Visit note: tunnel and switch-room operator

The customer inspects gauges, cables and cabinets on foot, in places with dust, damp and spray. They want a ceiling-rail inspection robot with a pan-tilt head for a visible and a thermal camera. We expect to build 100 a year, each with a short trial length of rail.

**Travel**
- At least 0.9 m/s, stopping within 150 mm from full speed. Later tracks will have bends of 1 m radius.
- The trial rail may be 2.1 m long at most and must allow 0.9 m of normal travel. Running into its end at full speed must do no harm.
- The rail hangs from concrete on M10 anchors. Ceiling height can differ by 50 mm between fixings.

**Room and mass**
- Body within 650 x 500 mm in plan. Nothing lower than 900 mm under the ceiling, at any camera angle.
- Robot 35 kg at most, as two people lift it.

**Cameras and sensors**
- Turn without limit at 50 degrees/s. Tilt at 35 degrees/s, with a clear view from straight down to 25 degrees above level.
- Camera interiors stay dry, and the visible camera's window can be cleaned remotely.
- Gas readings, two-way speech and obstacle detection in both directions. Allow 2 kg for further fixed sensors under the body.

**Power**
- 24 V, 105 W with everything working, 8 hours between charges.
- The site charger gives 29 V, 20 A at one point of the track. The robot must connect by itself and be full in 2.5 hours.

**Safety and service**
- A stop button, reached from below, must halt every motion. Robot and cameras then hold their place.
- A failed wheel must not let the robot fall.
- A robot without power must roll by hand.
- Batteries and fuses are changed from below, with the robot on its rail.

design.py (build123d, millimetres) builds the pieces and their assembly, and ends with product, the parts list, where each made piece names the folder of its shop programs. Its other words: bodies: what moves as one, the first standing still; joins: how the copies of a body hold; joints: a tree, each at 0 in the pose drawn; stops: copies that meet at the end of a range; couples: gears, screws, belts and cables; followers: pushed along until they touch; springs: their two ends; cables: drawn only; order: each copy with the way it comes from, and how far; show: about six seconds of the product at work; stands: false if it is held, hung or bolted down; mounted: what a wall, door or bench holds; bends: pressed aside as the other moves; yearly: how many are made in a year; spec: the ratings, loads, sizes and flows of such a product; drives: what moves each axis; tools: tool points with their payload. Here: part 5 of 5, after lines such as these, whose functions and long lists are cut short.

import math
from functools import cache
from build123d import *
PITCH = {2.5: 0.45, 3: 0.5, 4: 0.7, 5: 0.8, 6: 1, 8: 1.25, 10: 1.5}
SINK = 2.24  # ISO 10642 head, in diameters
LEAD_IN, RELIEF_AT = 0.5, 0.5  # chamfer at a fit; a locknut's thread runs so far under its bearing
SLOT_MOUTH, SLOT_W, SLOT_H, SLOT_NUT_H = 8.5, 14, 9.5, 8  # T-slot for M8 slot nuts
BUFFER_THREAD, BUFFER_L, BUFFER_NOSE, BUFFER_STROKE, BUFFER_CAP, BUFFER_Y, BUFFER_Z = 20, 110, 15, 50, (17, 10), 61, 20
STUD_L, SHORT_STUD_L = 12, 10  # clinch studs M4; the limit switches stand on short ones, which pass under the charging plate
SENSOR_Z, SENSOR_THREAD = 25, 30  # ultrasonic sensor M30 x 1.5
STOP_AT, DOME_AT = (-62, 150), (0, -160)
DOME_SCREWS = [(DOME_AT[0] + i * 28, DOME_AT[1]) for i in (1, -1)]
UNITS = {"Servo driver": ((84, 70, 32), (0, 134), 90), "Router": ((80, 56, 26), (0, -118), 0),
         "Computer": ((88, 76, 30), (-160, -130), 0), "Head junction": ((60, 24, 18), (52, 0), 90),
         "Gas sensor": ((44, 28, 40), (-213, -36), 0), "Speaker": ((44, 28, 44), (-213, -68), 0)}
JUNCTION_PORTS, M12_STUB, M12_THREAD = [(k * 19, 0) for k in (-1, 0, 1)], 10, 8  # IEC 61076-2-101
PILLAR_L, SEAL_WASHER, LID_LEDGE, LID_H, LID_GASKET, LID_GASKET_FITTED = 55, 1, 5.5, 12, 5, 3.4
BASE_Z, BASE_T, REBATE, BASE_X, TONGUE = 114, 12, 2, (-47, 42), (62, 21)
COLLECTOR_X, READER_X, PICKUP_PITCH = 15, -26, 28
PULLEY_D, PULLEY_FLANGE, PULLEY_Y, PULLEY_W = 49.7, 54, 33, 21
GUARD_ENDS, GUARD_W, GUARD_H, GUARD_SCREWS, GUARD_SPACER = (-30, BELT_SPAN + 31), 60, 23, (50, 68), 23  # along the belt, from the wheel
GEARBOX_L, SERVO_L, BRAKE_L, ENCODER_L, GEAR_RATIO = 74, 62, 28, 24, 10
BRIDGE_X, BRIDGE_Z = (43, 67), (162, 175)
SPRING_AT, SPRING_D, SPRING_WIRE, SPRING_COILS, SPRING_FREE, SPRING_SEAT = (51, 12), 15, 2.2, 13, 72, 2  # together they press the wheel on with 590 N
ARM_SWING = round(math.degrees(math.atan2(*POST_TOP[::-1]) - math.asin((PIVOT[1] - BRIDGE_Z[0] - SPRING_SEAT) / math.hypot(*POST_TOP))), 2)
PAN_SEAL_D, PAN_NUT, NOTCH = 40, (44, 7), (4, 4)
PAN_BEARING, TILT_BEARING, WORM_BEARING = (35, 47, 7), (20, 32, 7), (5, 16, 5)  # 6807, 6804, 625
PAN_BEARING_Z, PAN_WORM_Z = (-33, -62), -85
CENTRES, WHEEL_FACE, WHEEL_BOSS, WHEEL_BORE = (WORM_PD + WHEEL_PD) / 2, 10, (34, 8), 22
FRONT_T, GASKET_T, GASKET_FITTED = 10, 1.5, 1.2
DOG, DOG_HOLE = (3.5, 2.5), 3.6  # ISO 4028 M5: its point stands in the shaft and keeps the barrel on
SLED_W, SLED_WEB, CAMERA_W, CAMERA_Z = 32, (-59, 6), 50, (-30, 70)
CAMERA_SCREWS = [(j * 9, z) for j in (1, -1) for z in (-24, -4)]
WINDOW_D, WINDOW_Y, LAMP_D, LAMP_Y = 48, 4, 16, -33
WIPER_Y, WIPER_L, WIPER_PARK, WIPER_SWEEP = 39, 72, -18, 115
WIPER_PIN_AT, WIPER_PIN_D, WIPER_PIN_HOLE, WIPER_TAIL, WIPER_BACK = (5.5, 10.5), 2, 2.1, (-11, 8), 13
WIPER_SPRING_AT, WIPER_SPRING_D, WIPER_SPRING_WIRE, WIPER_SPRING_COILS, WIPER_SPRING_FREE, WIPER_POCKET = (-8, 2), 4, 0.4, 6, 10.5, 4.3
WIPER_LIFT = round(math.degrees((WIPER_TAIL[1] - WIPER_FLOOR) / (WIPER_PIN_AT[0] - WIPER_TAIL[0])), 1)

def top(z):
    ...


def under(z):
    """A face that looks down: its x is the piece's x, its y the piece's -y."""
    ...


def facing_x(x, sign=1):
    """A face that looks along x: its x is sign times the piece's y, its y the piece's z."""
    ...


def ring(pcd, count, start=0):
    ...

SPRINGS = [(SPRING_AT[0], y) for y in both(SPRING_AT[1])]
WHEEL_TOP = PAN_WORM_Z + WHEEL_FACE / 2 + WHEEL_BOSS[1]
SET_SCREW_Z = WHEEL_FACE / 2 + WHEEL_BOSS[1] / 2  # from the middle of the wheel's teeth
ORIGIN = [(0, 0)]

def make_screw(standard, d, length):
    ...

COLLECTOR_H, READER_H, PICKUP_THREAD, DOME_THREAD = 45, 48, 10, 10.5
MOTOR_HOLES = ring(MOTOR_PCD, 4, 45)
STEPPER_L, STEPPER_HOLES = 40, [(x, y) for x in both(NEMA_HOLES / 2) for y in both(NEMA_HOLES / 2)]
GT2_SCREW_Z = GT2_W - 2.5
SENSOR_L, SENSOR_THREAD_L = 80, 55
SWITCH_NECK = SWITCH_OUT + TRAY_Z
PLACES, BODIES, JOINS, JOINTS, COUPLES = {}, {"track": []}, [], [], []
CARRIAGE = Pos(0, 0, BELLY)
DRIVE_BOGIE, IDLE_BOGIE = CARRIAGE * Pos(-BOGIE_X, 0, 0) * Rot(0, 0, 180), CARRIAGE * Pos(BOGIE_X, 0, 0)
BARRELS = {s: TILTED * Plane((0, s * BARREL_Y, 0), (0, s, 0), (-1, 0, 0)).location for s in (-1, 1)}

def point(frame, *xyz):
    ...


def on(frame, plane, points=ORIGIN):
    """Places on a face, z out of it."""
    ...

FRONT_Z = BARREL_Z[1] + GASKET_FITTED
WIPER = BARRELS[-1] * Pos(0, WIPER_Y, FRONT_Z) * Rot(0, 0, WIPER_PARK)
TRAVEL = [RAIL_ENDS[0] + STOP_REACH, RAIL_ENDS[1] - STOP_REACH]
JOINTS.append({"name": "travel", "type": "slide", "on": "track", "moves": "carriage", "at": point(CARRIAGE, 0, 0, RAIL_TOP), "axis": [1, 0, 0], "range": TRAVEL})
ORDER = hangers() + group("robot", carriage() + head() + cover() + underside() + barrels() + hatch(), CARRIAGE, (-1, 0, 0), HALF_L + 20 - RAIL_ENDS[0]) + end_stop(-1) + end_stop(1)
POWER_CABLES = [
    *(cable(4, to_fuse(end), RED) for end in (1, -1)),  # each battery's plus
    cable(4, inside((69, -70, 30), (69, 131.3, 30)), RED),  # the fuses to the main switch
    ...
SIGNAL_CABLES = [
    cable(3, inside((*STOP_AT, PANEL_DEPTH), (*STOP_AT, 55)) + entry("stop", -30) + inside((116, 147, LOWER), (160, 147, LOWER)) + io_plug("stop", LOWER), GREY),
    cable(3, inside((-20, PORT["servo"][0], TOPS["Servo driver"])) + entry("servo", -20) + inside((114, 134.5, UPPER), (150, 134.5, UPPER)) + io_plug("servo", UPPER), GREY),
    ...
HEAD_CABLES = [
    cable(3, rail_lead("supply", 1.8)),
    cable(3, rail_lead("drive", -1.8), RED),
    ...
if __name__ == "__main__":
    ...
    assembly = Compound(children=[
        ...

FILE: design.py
        *[at * make_screw("ISO7380", 3, 8) for at in PLACES["Button screw M3x8, thread lock"]],  # Button screw M3x8, thread lock
        *[at * make_screw("ISO7380", 3, 10) for at in PLACES["Button screw M3x10, thread lock"]],  # Button screw M3x10, thread lock
        *[at * make_screw("ISO7380", 4, 8) for at in PLACES["Button screw M4x8, thread lock"]],  # Button screw M4x8, thread lock
        *[at * make_screw("ISO7380", 4, 10) for at in PLACES["Button screw M4x10, nylon patch"]],  # Button screw M4x10, nylon patch
        *[at * make_screw("ISO7380", 4, 10) for at in PLACES["Button screw M4x10, thread lock"]],  # Button screw M4x10, thread lock
        *[at * make_screw("ISO7380", 4, 16) for at in PLACES["Button screw M4x16, nylon patch"]],  # Button screw M4x16, nylon patch
        *[at * make_screw("ISO7380", 5, 10) for at in PLACES["Button screw M5x10, thread lock"]],  # Button screw M5x10, thread lock
        *[at * make_screw("ISO4762", 3, 10) for at in PLACES["Cap screw M3x10, thread lock"]],  # Cap screw M3x10, thread lock
        *[at * make_screw("ISO4762", 4, 10) for at in PLACES["Cap screw M4x10, thread lock"]],  # Cap screw M4x10, thread lock
        *[at * make_screw("ISO4762", 5, 14) for at in PLACES["Cap screw M5x14, thread lock"]],  # Cap screw M5x14, thread lock
        *[at * make_screw("ISO4762", 5, 16) for at in PLACES["Cap screw M5x16, thread lock"]],  # Cap screw M5x16, thread lock
        *[at * make_screw("ISO4762", 5, 35) for at in PLACES["Cap screw M5x35, thread lock"]],  # Cap screw M5x35, thread lock
        *[at * make_screw("ISO4762", 5, 50) for at in PLACES["Cap screw M5x50, thread lock"]],  # Cap screw M5x50, thread lock
        *[at * make_screw("ISO4762", 6, 20) for at in PLACES["Cap screw M6x20, thread lock"]],  # Cap screw M6x20, thread lock
        *[at * make_screw("ISO4762", 8, 16) for at in PLACES["Cap screw M8x16, thread lock"]],  # Cap screw M8x16, thread lock
        *[at * make_screw("ISO10642", 3, 8) for at in PLACES["Countersunk screw M3x8, thread lock"]],  # Countersunk screw M3x8, thread lock
        *[at * make_screw("ISO10642", 3, 12) for at in PLACES["Countersunk screw M3x12, thread lock"]],  # Countersunk screw M3x12, thread lock
        *[at * make_screw("ISO10642", 3, 16) for at in PLACES["Countersunk screw M3x16, thread lock"]],  # Countersunk screw M3x16, thread lock
        *[at * make_screw("ISO10642", 4, 8) for at in PLACES["Countersunk screw M4x8, thread lock"]],  # Countersunk screw M4x8, thread lock
        *[at * make_screw("ISO10642", 4, 16) for at in PLACES["Countersunk screw M4x16, thread lock"]],  # Countersunk screw M4x16, thread lock
        *[at * make_screw("ISO10642", 5, 20) for at in PLACES["Countersunk screw M5x20, thread lock"]],  # Countersunk screw M5x20, thread lock
        *[at * make_screw("ISO10642", 8, 20) for at in PLACES["Countersunk screw M8x20, thread lock"]],  # Countersunk screw M8x20, thread lock
        *[at * make_screw("ISO10642", 3, 10) for at in PLACES["Sealing screw M3x10, thread lock"]],  # Sealing screw M3x10, thread lock
        *[at * make_screw("ISO10642", 4, 16) for at in PLACES["Sealing screw M4x16, thread lock"]],  # Sealing screw M4x16, thread lock
        *[at * make_screw("ISO4026", 2.5, 4) for at in PLACES["Set screw M2.5x4, thread lock"]],  # Set screw M2.5x4, thread lock
        *[at * make_screw("ISO4026", 3, 4) for at in PLACES["Set screw M3x4, thread lock"]],  # Set screw M3x4, thread lock
        *[at * make_screw("ISO4026", 4, 6) for at in PLACES["Set screw M4x6, thread lock"]],  # Set screw M4x6, thread lock
        *[at * make_screw("ISO4026", 4, 8) for at in PLACES["Set screw M4x8, thread lock"]],  # Set screw M4x8, thread lock
        *[at * make_screw("ISO4026", 5, 16) for at in PLACES["Set screw M5x16, thread lock"]],  # Set screw M5x16, thread lock
    ])


# ------------------------------------------------------------------ product
def made(folder, material, finish, **more):
    return {"folder": folder, "material": material, "finish": finish, **more}


def bought(name, **more):
    return {"bought": name, **more}


def female(d, pitch, face, depth, points=ORIGIN):
    return [{"male": False, "d": d, "pitch": pitch, "from": point(p, 0, 0, 0), "to": point(p, 0, 0, -depth)} for p in on(Pos(), face, points)]


def male(d, pitch, length, z=0, at=(0, 0)):
    return [{"male": True, "d": d, "pitch": pitch, "from": [*at, z], "to": [*at, z - length]}]


def sealing_screw(d, length):
    head = (SINK - 1) * d / 2
    return bought(f"countersunk sealing screw M{d}x{length} with NBR O-ring", finish="stainless steel", material="stainless steel 304", threads=male(d, PITCH[d], length - head, -head))


YELLOW, BLACK, WHITE = "#fcd80a paint", "black paint", "white paint"
SERVO = "brushless servo motor 24 V 200 W, 0.64 N m, 3000 rpm, with encoder and 1.3 N m brake, IP65"
GEARBOX = "planetary gearbox 60 mm, 10:1, IP65"
STEPPER = "stepper motor NEMA 17, 0.4 N m, 24 V 1.2 A, with multi-turn absolute encoder, SSI"
WIPER_MOTOR = "planetary gear motor 12 mm with two-hole flange, 12 V 1 W, 0.15 N m, with absolute encoder and shaft seal"
SLIP_RING = "capsule slip ring 22 mm, 18 ways, 30 V 4 A and Ethernet, IP65"
COLLECTOR = "charging collector with two sprung contacts, 29 V 25 A"
ABSORBER = "hydraulic shock absorber M20x1.5, stroke 50, 60 J, with return spring"
ROLLER = "polyurethane stud track roller 28 x 12, M6, on a sealed ball bearing"
GT2_THREAD = female(3, 0.5, facing_x(6.5), 4, [(0, GT2_SCREW_Z)])
CAMERA_THREADS = female(3, 0.5, facing_x(CAMERA_W / 2), 6, CAMERA_SCREWS)
PICKUP_THREADS = female(4, 0.7, under(0), PICKUP_THREAD, ring(PICKUP_PITCH, 2, 90))

product = {
    "name": "Rail-mounted inspection robot",
    "yearly": 100,
    "pieces": {
        "Rail": made("rail", "aluminium 6063-T6", "anodised aluminium"),
        "Ceiling hat": made("ceiling_hat", "mild steel S235", WHITE),
        "Rail strut": made("rail_strut", "mild steel S235", WHITE),
        "Ceiling angle": made("ceiling_angle", "mild steel S235", "zinc steel"),
        "Brace foot": made("brace_foot", "mild steel S235", "zinc steel"),
        "Rail brace": made("rail_brace", "mild steel S235", "zinc steel"),
        "Hanger box": made("hanger_box", "mild steel S235", "zinc steel"),
        "End stop": made("end_stop", "mild steel S235", "zinc steel"),
        "Side panel": made("side_panel", "aluminium 5052-H32", YELLOW),
        "End panel": made("end_panel", "aluminium 5052-H32", YELLOW),
        "Pod cap": made("pod_cap", "aluminium 5052-H32", YELLOW),
        "Edge bead": made("edge_bead", "aluminium 6061-T4", YELLOW),
        "Vent housing": made("vent_housing", "aluminium 5052-H32", BLACK),
        "Grip bar": made("grip_bar", "aluminium 6061-T6", "dark grey paint"),
        "Belly plate": made("belly_plate", "aluminium 5052-H32", YELLOW),
        "Tray": made("tray", "aluminium 5052-H32", YELLOW),
        "Frame post": made("frame_post", "aluminium 6061-T6", "aluminium"),
        "Cover post": made("cover_post", "aluminium 6061-T6", "aluminium"),
        "Coupling plate": made("coupling_plate", "aluminium 6061-T6", "anodised aluminium"),
        "Cradle": made("cradle", "aluminium 5052-H32", "aluminium"),
        "Control box": made("control_box", "aluminium 5052-H32", "aluminium"),
        "Box lid": made("box_lid", "aluminium 5052-H32", "aluminium"),
        "Lid gasket": made("lid_gasket", "foam", "black foam"),
        "IO board": made("io_board", "FR4", "green plastic"),
        "Head board": made("head_board", "FR4", "green plastic"),
        "Bogie base": made("bogie_base", "aluminium 6061-T6", "anodised aluminium"),
        "Bogie cheek": made("bogie_cheek", "aluminium 6061-T6", "anodised aluminium"),
        "Safety hook": made("safety_hook", "stainless steel 304", "stainless steel"),
        "Wheel hub": made("wheel_hub", "aluminium 6061-T6", "aluminium"),
        "Wheel tyre": made("wheel_tyre", "TPU", "#b8482a plastic"),
        "Wheel axle": made("wheel_axle", "stainless steel 303", "stainless steel"),
        "Swivel shaft": made("swivel_shaft", "stainless steel 303", "stainless steel"),
        "Swivel housing": made("swivel_housing", "aluminium 6061-T6", "anodised aluminium"),
        "Pickup bracket": made("pickup_bracket", "aluminium 5052-H32", "aluminium"),
        "Arm plate": made("arm_plate", "aluminium 6061-T6", "anodised aluminium"),
        "Motor plate": made("motor_plate", "aluminium 6061-T6", "anodised aluminium"),
        "Belt guard": made("belt_guard", "aluminium 5052-H32", "aluminium"),
        "Spring bridge": made("spring_bridge", "aluminium 6061-T6", "anodised aluminium"),
        "Drive spring": made("drive_spring", "spring steel", "zinc steel"),
        "Pivot pin": made("pivot_pin", "stainless steel 303", "stainless steel"),
        "Pivot bush": made("pivot_bush", "acetal (POM)", "white plastic"),
        "Drive hub": made("drive_hub", "aluminium 6061-T6", "aluminium"),
        "Drive tyre": made("drive_tyre", "TPU", "#b8482a plastic"),
        "Drive shaft": made("drive_shaft", "stainless steel 303", "stainless steel"),
        "Pan base": made("pan_base", "aluminium 6061-T6", WHITE),
        "Pan shaft": made("pan_shaft", "stainless steel 303", "stainless steel", threads=male(PAN_BEARING[0], 1.5, PAN_BEARING_Z[1] + RELIEF_AT - WHEEL_TOP, PAN_BEARING_Z[1] + RELIEF_AT)),
        "Pan locknut": made("pan_locknut", "phosphor bronze", "bronze", threads=female(PAN_BEARING[0], 1.5, top(PAN_NUT[1]), PAN_NUT[1])),
        "Slip ring gasket": made("slip_ring_gasket", "rubber EPDM", "black rubber"),
        "Pan hub": made("pan_hub", "aluminium 6061-T6", WHITE),
        "Column top": made("column_top", "aluminium 6061-T6", WHITE),
        "Column tube": made("column_tube", "aluminium 6063-T6", WHITE),
        "Column foot": made("column_foot", "aluminium 6061-T6", WHITE),
        "Hatch": made("hatch", "aluminium 5052-H32", WHITE),
        "Hatch gasket": made("hatch_gasket", "rubber EPDM", "black rubber"),
        "Worm bracket": made("worm_bracket", "aluminium 6061-T6", "aluminium"),
        "Pan worm bracket": made("pan_worm_bracket", "aluminium 6061-T6", "aluminium"),
        "Bearing retainer": made("bearing_retainer", "stainless steel 304", "stainless steel"),
        "Worm": made("worm", "alloy steel 42CrMo4", "steel"),
        "Mesh shim": made("mesh_shim", "stainless steel 430", "stainless steel"),
        "Tilt shaft": made("tilt_shaft", "stainless steel 303", "stainless steel"),
        "Cable horn": made("cable_horn", "aluminium 6061-T6", "aluminium"),
        "Bearing cap": made("bearing_cap", "aluminium 6061-T6", WHITE),
        "Barrel hub": made("barrel_hub", "aluminium 6061-T6", WHITE),
        "Barrel": made("barrel", "aluminium 6063-T6", WHITE),
        "Barrel gasket": made("barrel_gasket", "rubber EPDM", "black rubber"),
        "Rear cap": made("rear_cap", "aluminium 6061-T6", WHITE),
        "Camera cap": made("camera_cap", "aluminium 6061-T6", BLACK),
        "Thermal cap": made("thermal_cap", "aluminium 6061-T6", BLACK),
        "Window bezel": made("window_bezel", "aluminium 6061-T6", BLACK),
        "Camera sled": made("camera_sled", "aluminium 5052-H32", "aluminium"),
        "Wiper hub": made("wiper_hub", "aluminium 6061-T6", BLACK),
        "Wiper arm": made("wiper_arm", "aluminium 6061-T6", BLACK),
        "Wiper spring": made("wiper_spring", "stainless steel 304", "stainless steel"),
        "Servo motor": bought(SERVO, finish="black paint", grams=1150, material="aluminium"),  # a motor, gearbox or slip ring is one bought unit, listed as its case and what turns in it
        "Servo rotor": bought(SERVO, finish="steel", grams=300, material="steel"),
        "Gearbox": bought(GEARBOX, finish="aluminium", grams=620, material="steel", threads=female(5, 0.8, top(0), 12, MOTOR_HOLES) + female(5, 0.8, under(-GEARBOX_L), 12, MOTOR_HOLES)),
        "Gearbox output": bought(GEARBOX, finish="steel", grams=300, material="steel"),
        "Gearbox input": bought(GEARBOX, finish="steel", grams=130, material="steel"),
        "Wheel pulley": bought("timing pulley 21 AT5, 32 teeth, bore 12 with keyway", finish="aluminium", grams=105, material="aluminium", threads=female(4, 0.7, facing_x(PULLEY_D / 2), 17, [(0, PULLEY_W / 2)])),

        "Motor pulley": bought("timing pulley 21 AT5, 32 teeth, bore 14 with keyway", finish="aluminium", grams=102, material="aluminium", threads=female(4, 0.7, facing_x(PULLEY_D / 2), 15.5, [(0, PULLEY_W / 2)])),
        "Drive belt": bought("toothed belt 16 AT5-375, polyurethane with steel cords", finish="black rubber", grams=20, material="rubber"),  # the belts and their pulleys are toothed, and drawn smooth
        "Wheel key": bought("parallel key DIN 6885 A 4x4x20", finish="steel", material="steel C45"),
        "Pulley key": bought("parallel key DIN 6885 A 4x4x18", finish="steel", material="steel C45"),
        "Side roller stud": bought(ROLLER, finish="stainless steel", grams=16, material="stainless steel 304", threads=male(6, 1, 10)),
        "Side roller": bought(ROLLER, finish="#b8482a plastic", grams=20, material="TPU"),
        "Wheel bearing inner": bought("BEARING 6001"),  # each ball bearing is one bought part, drawn as its two rings without the balls
        "Wheel bearing outer": bought("BEARING 6001"),
        "Swivel bearing inner": bought("angular contact ball bearing 71904, 20x37x9, sealed", finish="steel", grams=13, material="bearing steel 100Cr6"),
        "Swivel bearing outer": bought("angular contact ball bearing 71904, 20x37x9, sealed", finish="steel", grams=23, material="bearing steel 100Cr6"),
        "Pan bearing inner": bought("ball bearing 6807-2RS, 35x47x7", finish="steel", grams=10, material="bearing steel 100Cr6"),
        "Pan bearing outer": bought("ball bearing 6807-2RS, 35x47x7", finish="steel", grams=20, material="bearing steel 100Cr6"),
        "Tilt bearing inner": bought("BEARING 6804"),
        "Tilt bearing outer": bought("BEARING 6804"),
        "Worm bearing inner": bought("BEARING 625"),
        "Worm bearing outer": bought("BEARING 625"),
        "Pan seal": bought("shaft lip seal 40x47x4 NBR", finish="black rubber", grams=4, material="rubber NBR"),
        "Tilt seal": bought("shaft lip seal 20x28x4 NBR", finish="black rubber", grams=2, material="rubber NBR"),
        "Swivel locknut": bought("self-locking slotted locknut M20x1", finish="steel", grams=20, material="steel", threads=female(20, 1, top(6), 6)),
        "Stepper motor": bought(STEPPER, finish="black paint", grams=240, material="steel", threads=female(3, 0.5, top(0), 5, STEPPER_HOLES)),
        "Stepper rotor": bought(STEPPER, finish="steel", grams=80, material="steel"),
        "Worm wheel": bought("worm wheel, module 1, 50 teeth, right hand, throated, bronze CuSn12, bore 22", finish="bronze", grams=170, material="phosphor bronze",
                             threads=female(4, 0.7, facing_x(WHEEL_BOSS[0] / 2), (WHEEL_BOSS[0] - WHEEL_BORE) / 2, [(0, SET_SCREW_Z)])),
        "Float shim": bought("shim ring 5x8x0.3", finish="steel", material="steel"),
        "Worm pulley": bought("timing pulley GT2, 32 teeth, bore 5", finish="aluminium", grams=9, material="aluminium", threads=GT2_THREAD),
        "Stepper pulley": bought("timing pulley GT2, 16 teeth, bore 5", finish="aluminium", grams=3, material="aluminium", threads=GT2_THREAD),
        "Head belt": bought("toothed belt GT2 126 x 6", finish="black rubber", grams=1, material="rubber"),
        "Slip ring": bought(SLIP_RING, finish="black plastic", grams=35, material="PA6"),
        "Slip ring rotor": bought(SLIP_RING, finish="black plastic", grams=5, material="PA6"),
        "Zoom camera": bought("network zoom camera block 30x, 1080p, 12 V 5 W", finish="dark grey paint", grams=300, material="aluminium", threads=CAMERA_THREADS),
        "Thermal camera": bought("network thermal camera core 640 x 512 with 25 mm lens, 12 V 3 W", finish="black paint", grams=230, material="aluminium", threads=CAMERA_THREADS),
        "Camera window": bought("coated glass window 48 x 3", finish="clear", grams=14, material="glass"),
        "Germanium window": bought("germanium window 36 x 3", finish="#1c2030 plastic", grams=16, material="glass"),
        "Lamp": bought("LED spot lamp 12 V 2 W, sealed, 16 mm", finish="#b04a8c plastic", grams=5, material="PC"),
        "Wiper motor": bought(WIPER_MOTOR, finish="steel", grams=24, material="steel"),
        "Wiper shaft": bought(WIPER_MOTOR, finish="stainless steel", grams=3, material="stainless steel 304"),
        "Wiper O-ring": bought("ORING 8x1.5", material="rubber EPDM"),
        "Potting": bought("two-part polyurethane potting resin", finish="black rubber", grams=0.2, material="TPU"),
        "Loop clip": bought("rubber-lined P-clip 6.4 mm, M3", finish="stainless steel", grams=2, material="stainless steel 304"),
        "Wiper blade": bought("wiper rubber with a thin lip, 56 long", finish="black rubber", grams=1, material="rubber EPDM"),
        "Battery": bought("sealed lithium-ion battery 25.2 V 20 Ah, IP67, with protection board, thermistor, a current-limited two-way output for braking and parallel use, and a fused, switched charge port",
                          finish="#2a56a8 plastic", grams=2550, material="ABS"),  # 28 cells 21700 of 5 Ah
        "Battery socket": bought("sealed blind-mate battery socket, 30 V 40 A, with charge contacts", finish="black plastic", grams=40, material="PA6"),
        "Head junction": bought("junction box with three M12 sockets, IP67: one for 30 V 4 A and RS-485, two for Ethernet", finish="black plastic", grams=50, material="PA6",
                                threads=[thread for at in JUNCTION_PORTS for thread in male(12, 1, M12_STUB, UNITS["Head junction"][0][2] + M12_STUB, at)]),
        "Plug M12": bought("angled plug M12, keyed, IP67", finish="black plastic", grams=10, material="PA6", threads=female(12, 1, under(0), M12_THREAD)),
        "Limit switch": bought("magnetic limit switch, normally closed, 30 V 0.5 A, IP67", finish="black plastic", grams=10, material="PA6"),
        "Servo driver": bought("servo driver 24 V (18 to 36), 15 A rated, 35 A peak, RS-485, with brake output and two limit inputs, IP65", finish="black paint", grams=320, material="aluminium"),
        "Router": bought("wireless router with five-port Ethernet switch, two ports of which pass on its supply, 24 V (9 to 36) 5 W, IP65", finish="grey paint", grams=190, material="aluminium"),
        "Fuse holder": bought("sealed fuse holder with 30 A fuse", finish="black plastic", grams=45, material="PA6"),
        "Gas sensor": bought("gas sensor module O2, CH4, CO, H2S with temperature, humidity and sampling fan, 24 V (10 to 30) 1 W, RS-485", finish="grey plastic", grams=90, material="ABS"),
        "Speaker": bought("speaker 8 ohm 3 W with microphone, sealed", finish="black plastic", grams=70, material="ABS"),
        "Computer": bought("fanless embedded computer 24 V (9 to 36) 12 W with Ethernet, RS-485 and audio, IP65", finish="dark grey paint", grams=380, material="aluminium"),
        "Contactor": bought("DC contactor with two poles, 40 A and 5 A, coil 24 V (9 to 36) 2 W", finish="black plastic", grams=110, material="PA6"),
        "Ultrasonic sensor": bought("ultrasonic sensor M30x1.5, 4 m, 24 V (10 to 30) 1 W, M12 socket", finish="#58b8a0 plastic", grams=140, material="PBT-GF30",
                                    threads=male(SENSOR_THREAD, 1.5, SENSOR_THREAD_L) + male(12, 1, M12_STUB, M12_STUB - SENSOR_L)),
        "Sensor nut": bought("thin nut M30x1.5", finish="nickel", material="brass", threads=female(SENSOR_THREAD, 1.5, top(5), 5)),
        "Dome camera": bought("miniature network dome camera 24 V (10 to 30) 3 W, IP66", finish="#6c777c plastic", grams=170, material="PC", threads=female(4, 0.7, under(0), DOME_THREAD, [(x - DOME_AT[0], 0) for x, _ in DOME_SCREWS])),
        "Stop button": bought("emergency stop button 22 mm, normally closed, 24 V 3 A", finish="#d0202c plastic", grams=35, material="PA6", threads=male(22, 1.5, 18)),
        "Main switch": bought("rotary battery isolator switch, neck 22 mm, 24 V 100 A", finish="black plastic", grams=85, material="PA6", threads=male(22, 1.5, SWITCH_NECK)),
        "Panel nut": bought("panel nut M22x1.5", finish="black plastic", material="PA6", threads=female(22, 1.5, top(4), 4)),
        "Antenna": bought("puck antenna 2.4 and 5 GHz, M12", finish="black plastic", grams=40, material="ASA", threads=male(12, 1, 12)),
        "Antenna nut": bought("thin nut M12x1", finish="nickel", material="brass", threads=female(12, 1, top(4), 4)),
        "Belly socket": bought("panel socket M12 for Ethernet with power, M16x1.5, IP67, with sealing cap", finish="nickel", grams=25, material="brass", threads=male(16, 1.5, 12)),
        "Socket nut": bought("thin nut M16x1.5", finish="nickel", material="brass", threads=female(16, 1.5, top(4), 4)),
        "Charging collector": bought(COLLECTOR, finish="black plastic", grams=120, material="PA6", threads=PICKUP_THREADS),
        "Collector contact": bought(COLLECTOR, finish="bronze", material="phosphor bronze", flexible=True),
        "Tag reader": bought("RFID read head 24 V (10 to 30) 2 W, RS-485, IP67", finish="#b02020 plastic", grams=90, material="ABS", threads=PICKUP_THREADS),
        "Position tag": bought("RFID tag for mounting in metal, 25 x 7 x 3", finish="black plastic", grams=1, material="PA6"),
        "Limit magnet": bought("bonded magnet strip 200 x 15 x 5", finish="black plastic", grams=55, material="PA6"),
        "Charging plate": bought("charging contact plate, two poles, 29 V 25 A", finish="grey plastic", grams=50, material="PA6"),
        "Entry frame": bought("split cable entry frame with gasket and twelve grommets, IP65", finish="grey plastic", grams=40, material="PA6"),
        "Breather": bought("membrane breather M8 with O-ring, IP67", finish="stainless steel", grams=5, material="stainless steel 304", threads=male(8, 1.25, 6)),
        "Desiccant": bought("self-adhesive desiccant cartridge 40 x 10", finish="white plastic", grams=10, material="PC"),
        "Box pillar": bought("hexagon spacer M4 x 55, male and female", finish="nickel", material="brass", threads=male(4, 0.7, 8) + female(4, 0.7, top(PILLAR_L), 9)),
        "Shock absorber": bought(ABSORBER, finish="blackened steel", grams=170, material="steel", threads=male(BUFFER_THREAD, 1.5, BUFFER_L, BUFFER_NOSE)),
        "Absorber rod": bought(ABSORBER, finish="chrome", grams=30, material="steel"),
        "Absorber nut": bought("thin nut M20x1.5 for a shock absorber", finish="zinc steel", material="steel", threads=female(BUFFER_THREAD, 1.5, top(6), 6)),
        "Slot nut": bought("T-slot nut M8", finish="zinc steel", material="steel", threads=female(8, 1.25, top(0), SLOT_NUT_H)),
        "Flange nut": bought("serrated hexagon flange nut DIN 6923 M10", finish="zinc steel", material="steel", threads=female(10, 1.5, top(10), 10)),
        "Coupling nut": bought("coupling nut DIN 6334 M10", finish="zinc steel", material="steel", threads=female(10, 1.5, top(30), 30)),
        "Brace nut": bought("serrated hexagon flange nut DIN 6923 M8", finish="zinc steel", material="steel", threads=female(8, 1.25, top(8), 8)),
        "Short rod": bought("ROD M10x110"),
        "Long rod": bought("ROD M10x170"),
        "Anchor": bought("ROD M10x40", hosted=True),  # the stud of an M10 wedge anchor, set in the concrete
        "Tie rod, thread lock": bought("ROD M4x194", finish="stainless steel"),
        "Dome nut M4, nylon patch": bought("DIN1587 M4", finish="stainless steel"),
        "Tube nut M4, thread lock": bought("ISO4032 M4", finish="stainless steel"),
        "Foot dowel": bought("ISO2338 3x8", finish="stainless steel"),
        "Top dowel": bought("ISO2338 3x8", finish="stainless steel"),
        "Stop pin": bought("ISO2338 5x14", finish="stainless steel"),
        "Wiper pin": bought("ISO2338 2x10", finish="stainless steel"),
        "Release screw, nylon patch": bought("ISO4762 M6x90", finish="stainless steel"),  # threaded to the head
        "Release nut, thread lock": bought("hexagon flange lock nut DIN 6926 M6", finish="stainless steel", material="stainless steel 304", threads=female(6, 1, top(8), 8)),
        "Dog screw, thread lock": bought("set screw with dog point ISO 4028 M5x16", finish="stainless steel", material="stainless steel 304", threads=male(5, 0.8, 16 - DOG[1])),
        "Spring sleeve": bought("plain spacer 5.3 x 8, 39 long", finish="stainless steel", material="stainless steel 303"),
        "Guard spacer": bought("hexagon spacer M4 x 23, male and female", finish="stainless steel", material="stainless steel 303", threads=male(4, 0.7, 8) + female(4, 0.7, top(GUARD_SPACER), 9)),
        "Sealing washer": bought("bonded sealing washer M4, stainless with NBR lip", finish="stainless steel", material="stainless steel 304"),
        "E-clip": bought("DIN6799 8"),
        "Axle washer": bought("large washer ISO 7093 M5", finish="stainless steel", material="stainless steel 304"),
        "Stud": bought(f"STUD M4x{STUD_L}"),
        "Short stud": bought(f"STUD M4x{SHORT_STUD_L}"),
        "Board standoff": bought("STANDOFF M3x6"),
        "Housing standoff": bought("STANDOFF M4x10"),
        "Clinch nut M3": bought("CLINCH M3"),
        "Clinch nut M4": bought("CLINCH M4"),
        "Clinch nut M6": bought("CLINCH M6"),
        "Lock nut M4": bought("ISO10511 M4"),
        "Button screw M3x6, thread lock": bought("ISO7380 M3x6", finish="stainless steel"),
        "Button screw M3x8, thread lock": bought("ISO7380 M3x8", finish="stainless steel"),
        "Button screw M3x10, thread lock": bought("ISO7380 M3x10", finish="stainless steel"),
        "Button screw M4x8, thread lock": bought("ISO7380 M4x8", finish="stainless steel"),
        "Button screw M4x10, nylon patch": bought("ISO7380 M4x10", finish="stainless steel"),
        "Button screw M4x10, thread lock": bought("ISO7380 M4x10", finish="stainless steel"),
        "Button screw M4x16, nylon patch": bought("ISO7380 M4x16", finish="stainless steel"),
        "Button screw M5x10, thread lock": bought("ISO7380 M5x10", finish="stainless steel"),
        "Cap screw M3x10, thread lock": bought("ISO4762 M3x10", finish="stainless steel"),
        "Cap screw M4x10, thread lock": bought("ISO4762 M4x10", finish="stainless steel"),
        "Cap screw M5x14, thread lock": bought("ISO4762 M5x14", finish="stainless steel"),
        "Cap screw M5x16, thread lock": bought("ISO4762 M5x16", finish="stainless steel"),
        "Cap screw M5x35, thread lock": bought("ISO4762 M5x35", finish="stainless steel"),
        "Cap screw M5x50, thread lock": bought("ISO4762 M5x50", finish="stainless steel"),
        "Cap screw M6x20, thread lock": bought("ISO4762 M6x20", finish="stainless steel"),
        "Cap screw M8x16, thread lock": bought("ISO4762 M8x16", finish="stainless steel"),
        "Countersunk screw M3x8, thread lock": bought("ISO10642 M3x8", finish="stainless steel"),
        "Countersunk screw M3x12, thread lock": bought("ISO10642 M3x12", finish="stainless steel"),
        "Countersunk screw M3x16, thread lock": bought("ISO10642 M3x16", finish="stainless steel"),
        "Countersunk screw M4x8, thread lock": bought("ISO10642 M4x8", finish="stainless steel"),
        "Countersunk screw M4x16, thread lock": bought("ISO10642 M4x16", finish="stainless steel"),
        "Countersunk screw M5x20, thread lock": bought("ISO10642 M5x20", finish="stainless steel"),
        "Countersunk screw M8x20, thread lock": bought("ISO10642 M8x20", finish="stainless steel"),
        "Sealing screw M3x10, thread lock": sealing_screw(3, 10),
        "Sealing screw M4x16, thread lock": sealing_screw(4, 16),
        "Set screw M2.5x4, thread lock": bought("ISO4026 M2.5x4", finish="stainless steel"),
        "Set screw M3x4, thread lock": bought("ISO4026 M3x4", finish="blackened steel"),
        "Set screw M4x6, thread lock": bought("ISO4026 M4x6", finish="blackened steel"),
        "Set screw M4x8, thread lock": bought("ISO4026 M4x8", finish="blackened steel"),
        "Set screw M5x16, thread lock": bought("ISO4026 M5x16", finish="stainless steel"),
    },
    "bodies": BODIES,
    "joins": JOINS,
    "joints": JOINTS,
    "couples": COUPLES,
    "stops": [{"joint": "travel", "at": TRAVEL[0], "between": ["Safety hook-1", "Absorber rod-1"]},
              {"joint": "travel", "at": TRAVEL[1], "between": ["Safety hook-3", "Absorber rod-3"]},
              {"joint": "drive arm", "at": 0, "between": ["Drive tyre-1", "Rail-1"]},
              {"joint": "drive arm", "at": ARM_SWING, "between": ["Spring bridge-1", "Cap screw M5x50, thread lock-1"]},
              {"joint": "wiper lift", "at": 0, "between": ["Wiper blade-1", "Camera cap-1"]},
              {"joint": "wiper lift", "at": WIPER_LIFT, "between": ["Wiper arm-1", "Wiper hub-1"]},
              *({"joint": f"absorber {k}", "at": at, "between": [f"Absorber rod-{k}", f"Shock absorber-{k}"]} for k in (1, 2, 3, 4) for at in (0, BUFFER_STROKE))],
    "followers": [{"joint": "drive arm", "between": ["Spring bridge-1", "Release nut, thread lock-1"], "toward": -1}],
    "bends": [[f"Collector contact-{k}", "Charging plate-1"] for k in (1, 2)],
    "springs": [{"copy": f"Drive spring-{k}", "from": ["drive bogie", point(DRIVE_BOGIE, *at, BASE_Z - SPRING_SEAT)], "to": ["drive arm", point(DRIVE_BOGIE, *at, BRIDGE_Z[0] + SPRING_SEAT)]}
                for k, at in enumerate(SPRINGS, 1)]
    + [{"copy": "Wiper spring-1", "from": ["wiper", point(WIPER, WIPER_SPRING_AT[0], 0, FRONT_T + WIPER_SPRING_AT[1])], "to": ["wiper lift", point(WIPER, WIPER_SPRING_AT[0], 0, FRONT_T + WIPER_TAIL[1])]}],
    "drives": [{"joint": "travel", "by": ["Servo motor-1", "Servo rotor-1"], "rated": 138, "peak": 210, "speed": 1040, "brake": True},  # the driver's current limit keeps the peak within the tyre's grip, and it caps the motor at 2485 rpm
               {"joint": "pan", "by": ["Stepper motor-1", "Stepper rotor-1"], "rated": 4, "peak": 8, "speed": 60},
               {"joint": "tilt", "by": ["Stepper motor-2", "Stepper rotor-2"], "rated": 4, "peak": 8, "speed": 40},
               {"joint": "wiper", "by": ["Wiper motor-1", "Wiper shaft-1"], "rated": 0.15, "peak": 0.3, "speed": 120}],
    "tools": [{"on": "Pan base-1", "at": point(CARRIAGE, 0, 0, 0), "payload_kg": 2},
              {"on": "Camera window-1", "at": point(BARRELS[-1], 0, WINDOW_Y, FRONT_Z + FRONT_T), "payload_kg": 0}],
    # Battery rail, 30 A: "24 V" is the packs' own voltage, 21 to 29.4 V, and every unit on it is a wide-range one. It runs from each battery's socket through its fuse to the main switch, on
    #   to the contactor's supply side (red), and back by way of the servo driver's minus terminal (black), in single cores of 4 mm2. Every other cable is sheathed and carries
    #   its own return. Their ties and sleeving are left off
    # Power: computer, router, cameras, sensors and boards take 39 W, the head's motors 20 W, and travel at full speed with its driver and brake coil 46 W: 105 W with all at work.
    #   The two packs hold 1008 Wh, which with a tenth in reserve lasts 8.6 h at that rate.
    # Charging, 29 V 20 A for 2 h: from the site's charger, which is left out, by plate and collector to both packs' fused charge ports; those stay dead until the robot has docked.
    # Drive rail, 24 V 11 A, 30 A peak: from the contactor to the servo driver, whose outputs feed the servo's phases (orange) and its brake and encoder (black).
    #   Each limit switch opens an inhibit input of that driver. What the servo returns as it brakes flows back into the packs: their outputs pass current both ways, and each
    #   protection board limits what comes in there, also from the other pack, to 10 A.
    # Head drive rail, 24 V 2 A: from the IO board through the contactor's second pole, a fuse and its own ways of the slip ring to the pan, tilt and wiper drivers. The stop button
    #   is in series with the contactor's coil and the IO board's watchdog transistor: it takes the power from all four drives with no program in between; the brake closes, the worms hold.
    # Auxiliary rail, 24 V 3 A: fused on the IO board, with a plug each for computer, router, gas sensor, tag reader, both ultrasonic sensors (two inputs) and the head's logic and cameras.
    #   Its RS-485 bus links computer, servo driver, reader, gas sensor and head. The servo's encoder counts the way, and each position tag sets that count right.
    # Head: both rails (2 A each), RS-485 and two Ethernet links pass the slip ring, whose leads plug into the head junction. The head board has a driver and an SSI input (clock and data)
    #   for each stepper, a bridge and an encoder input for the wiper, and a switch for the lamp; it makes 12 V 1 A for cameras and lamp, 12 V for the wiper from the drive rail, and passes
    #   each Ethernet link on to its camera's cable. It keeps the endless pan's count modulo 100 motor turns. Each board makes its own 5 V.
    # The router feeds the dome camera and the belly's socket over Ethernet (blue) and has a coaxial lead to each antenna; the computer drives the speaker.
    "cables": POWER_CABLES + SIGNAL_CABLES + HEAD_CABLES,
    "order": ORDER,
    "show": [{"move": {"travel": 400, "pan": 70, "tilt": 35}, "seconds": 1.5},
             {"move": {"wiper": -WIPER_SWEEP}, "seconds": 0.5},
             {"move": {"wiper": 0}, "seconds": 0.5},
             {"move": {"travel": -300, "pan": -70, "tilt": 55}, "seconds": 2.4},
             {"move": {"travel": 0, "pan": 0, "tilt": 0}, "seconds": 1.5}],
    "stands": False,
    "mounted": ["Ceiling hat-1", "Ceiling angle-1", "Brace foot-2", *(f"Anchor-{k + 1}" for k in range(len(PLACES["Anchor"])))],
    "spec": {"grams": 35000, "volts": 24, "watts": 105, "run_hours": 8},
}
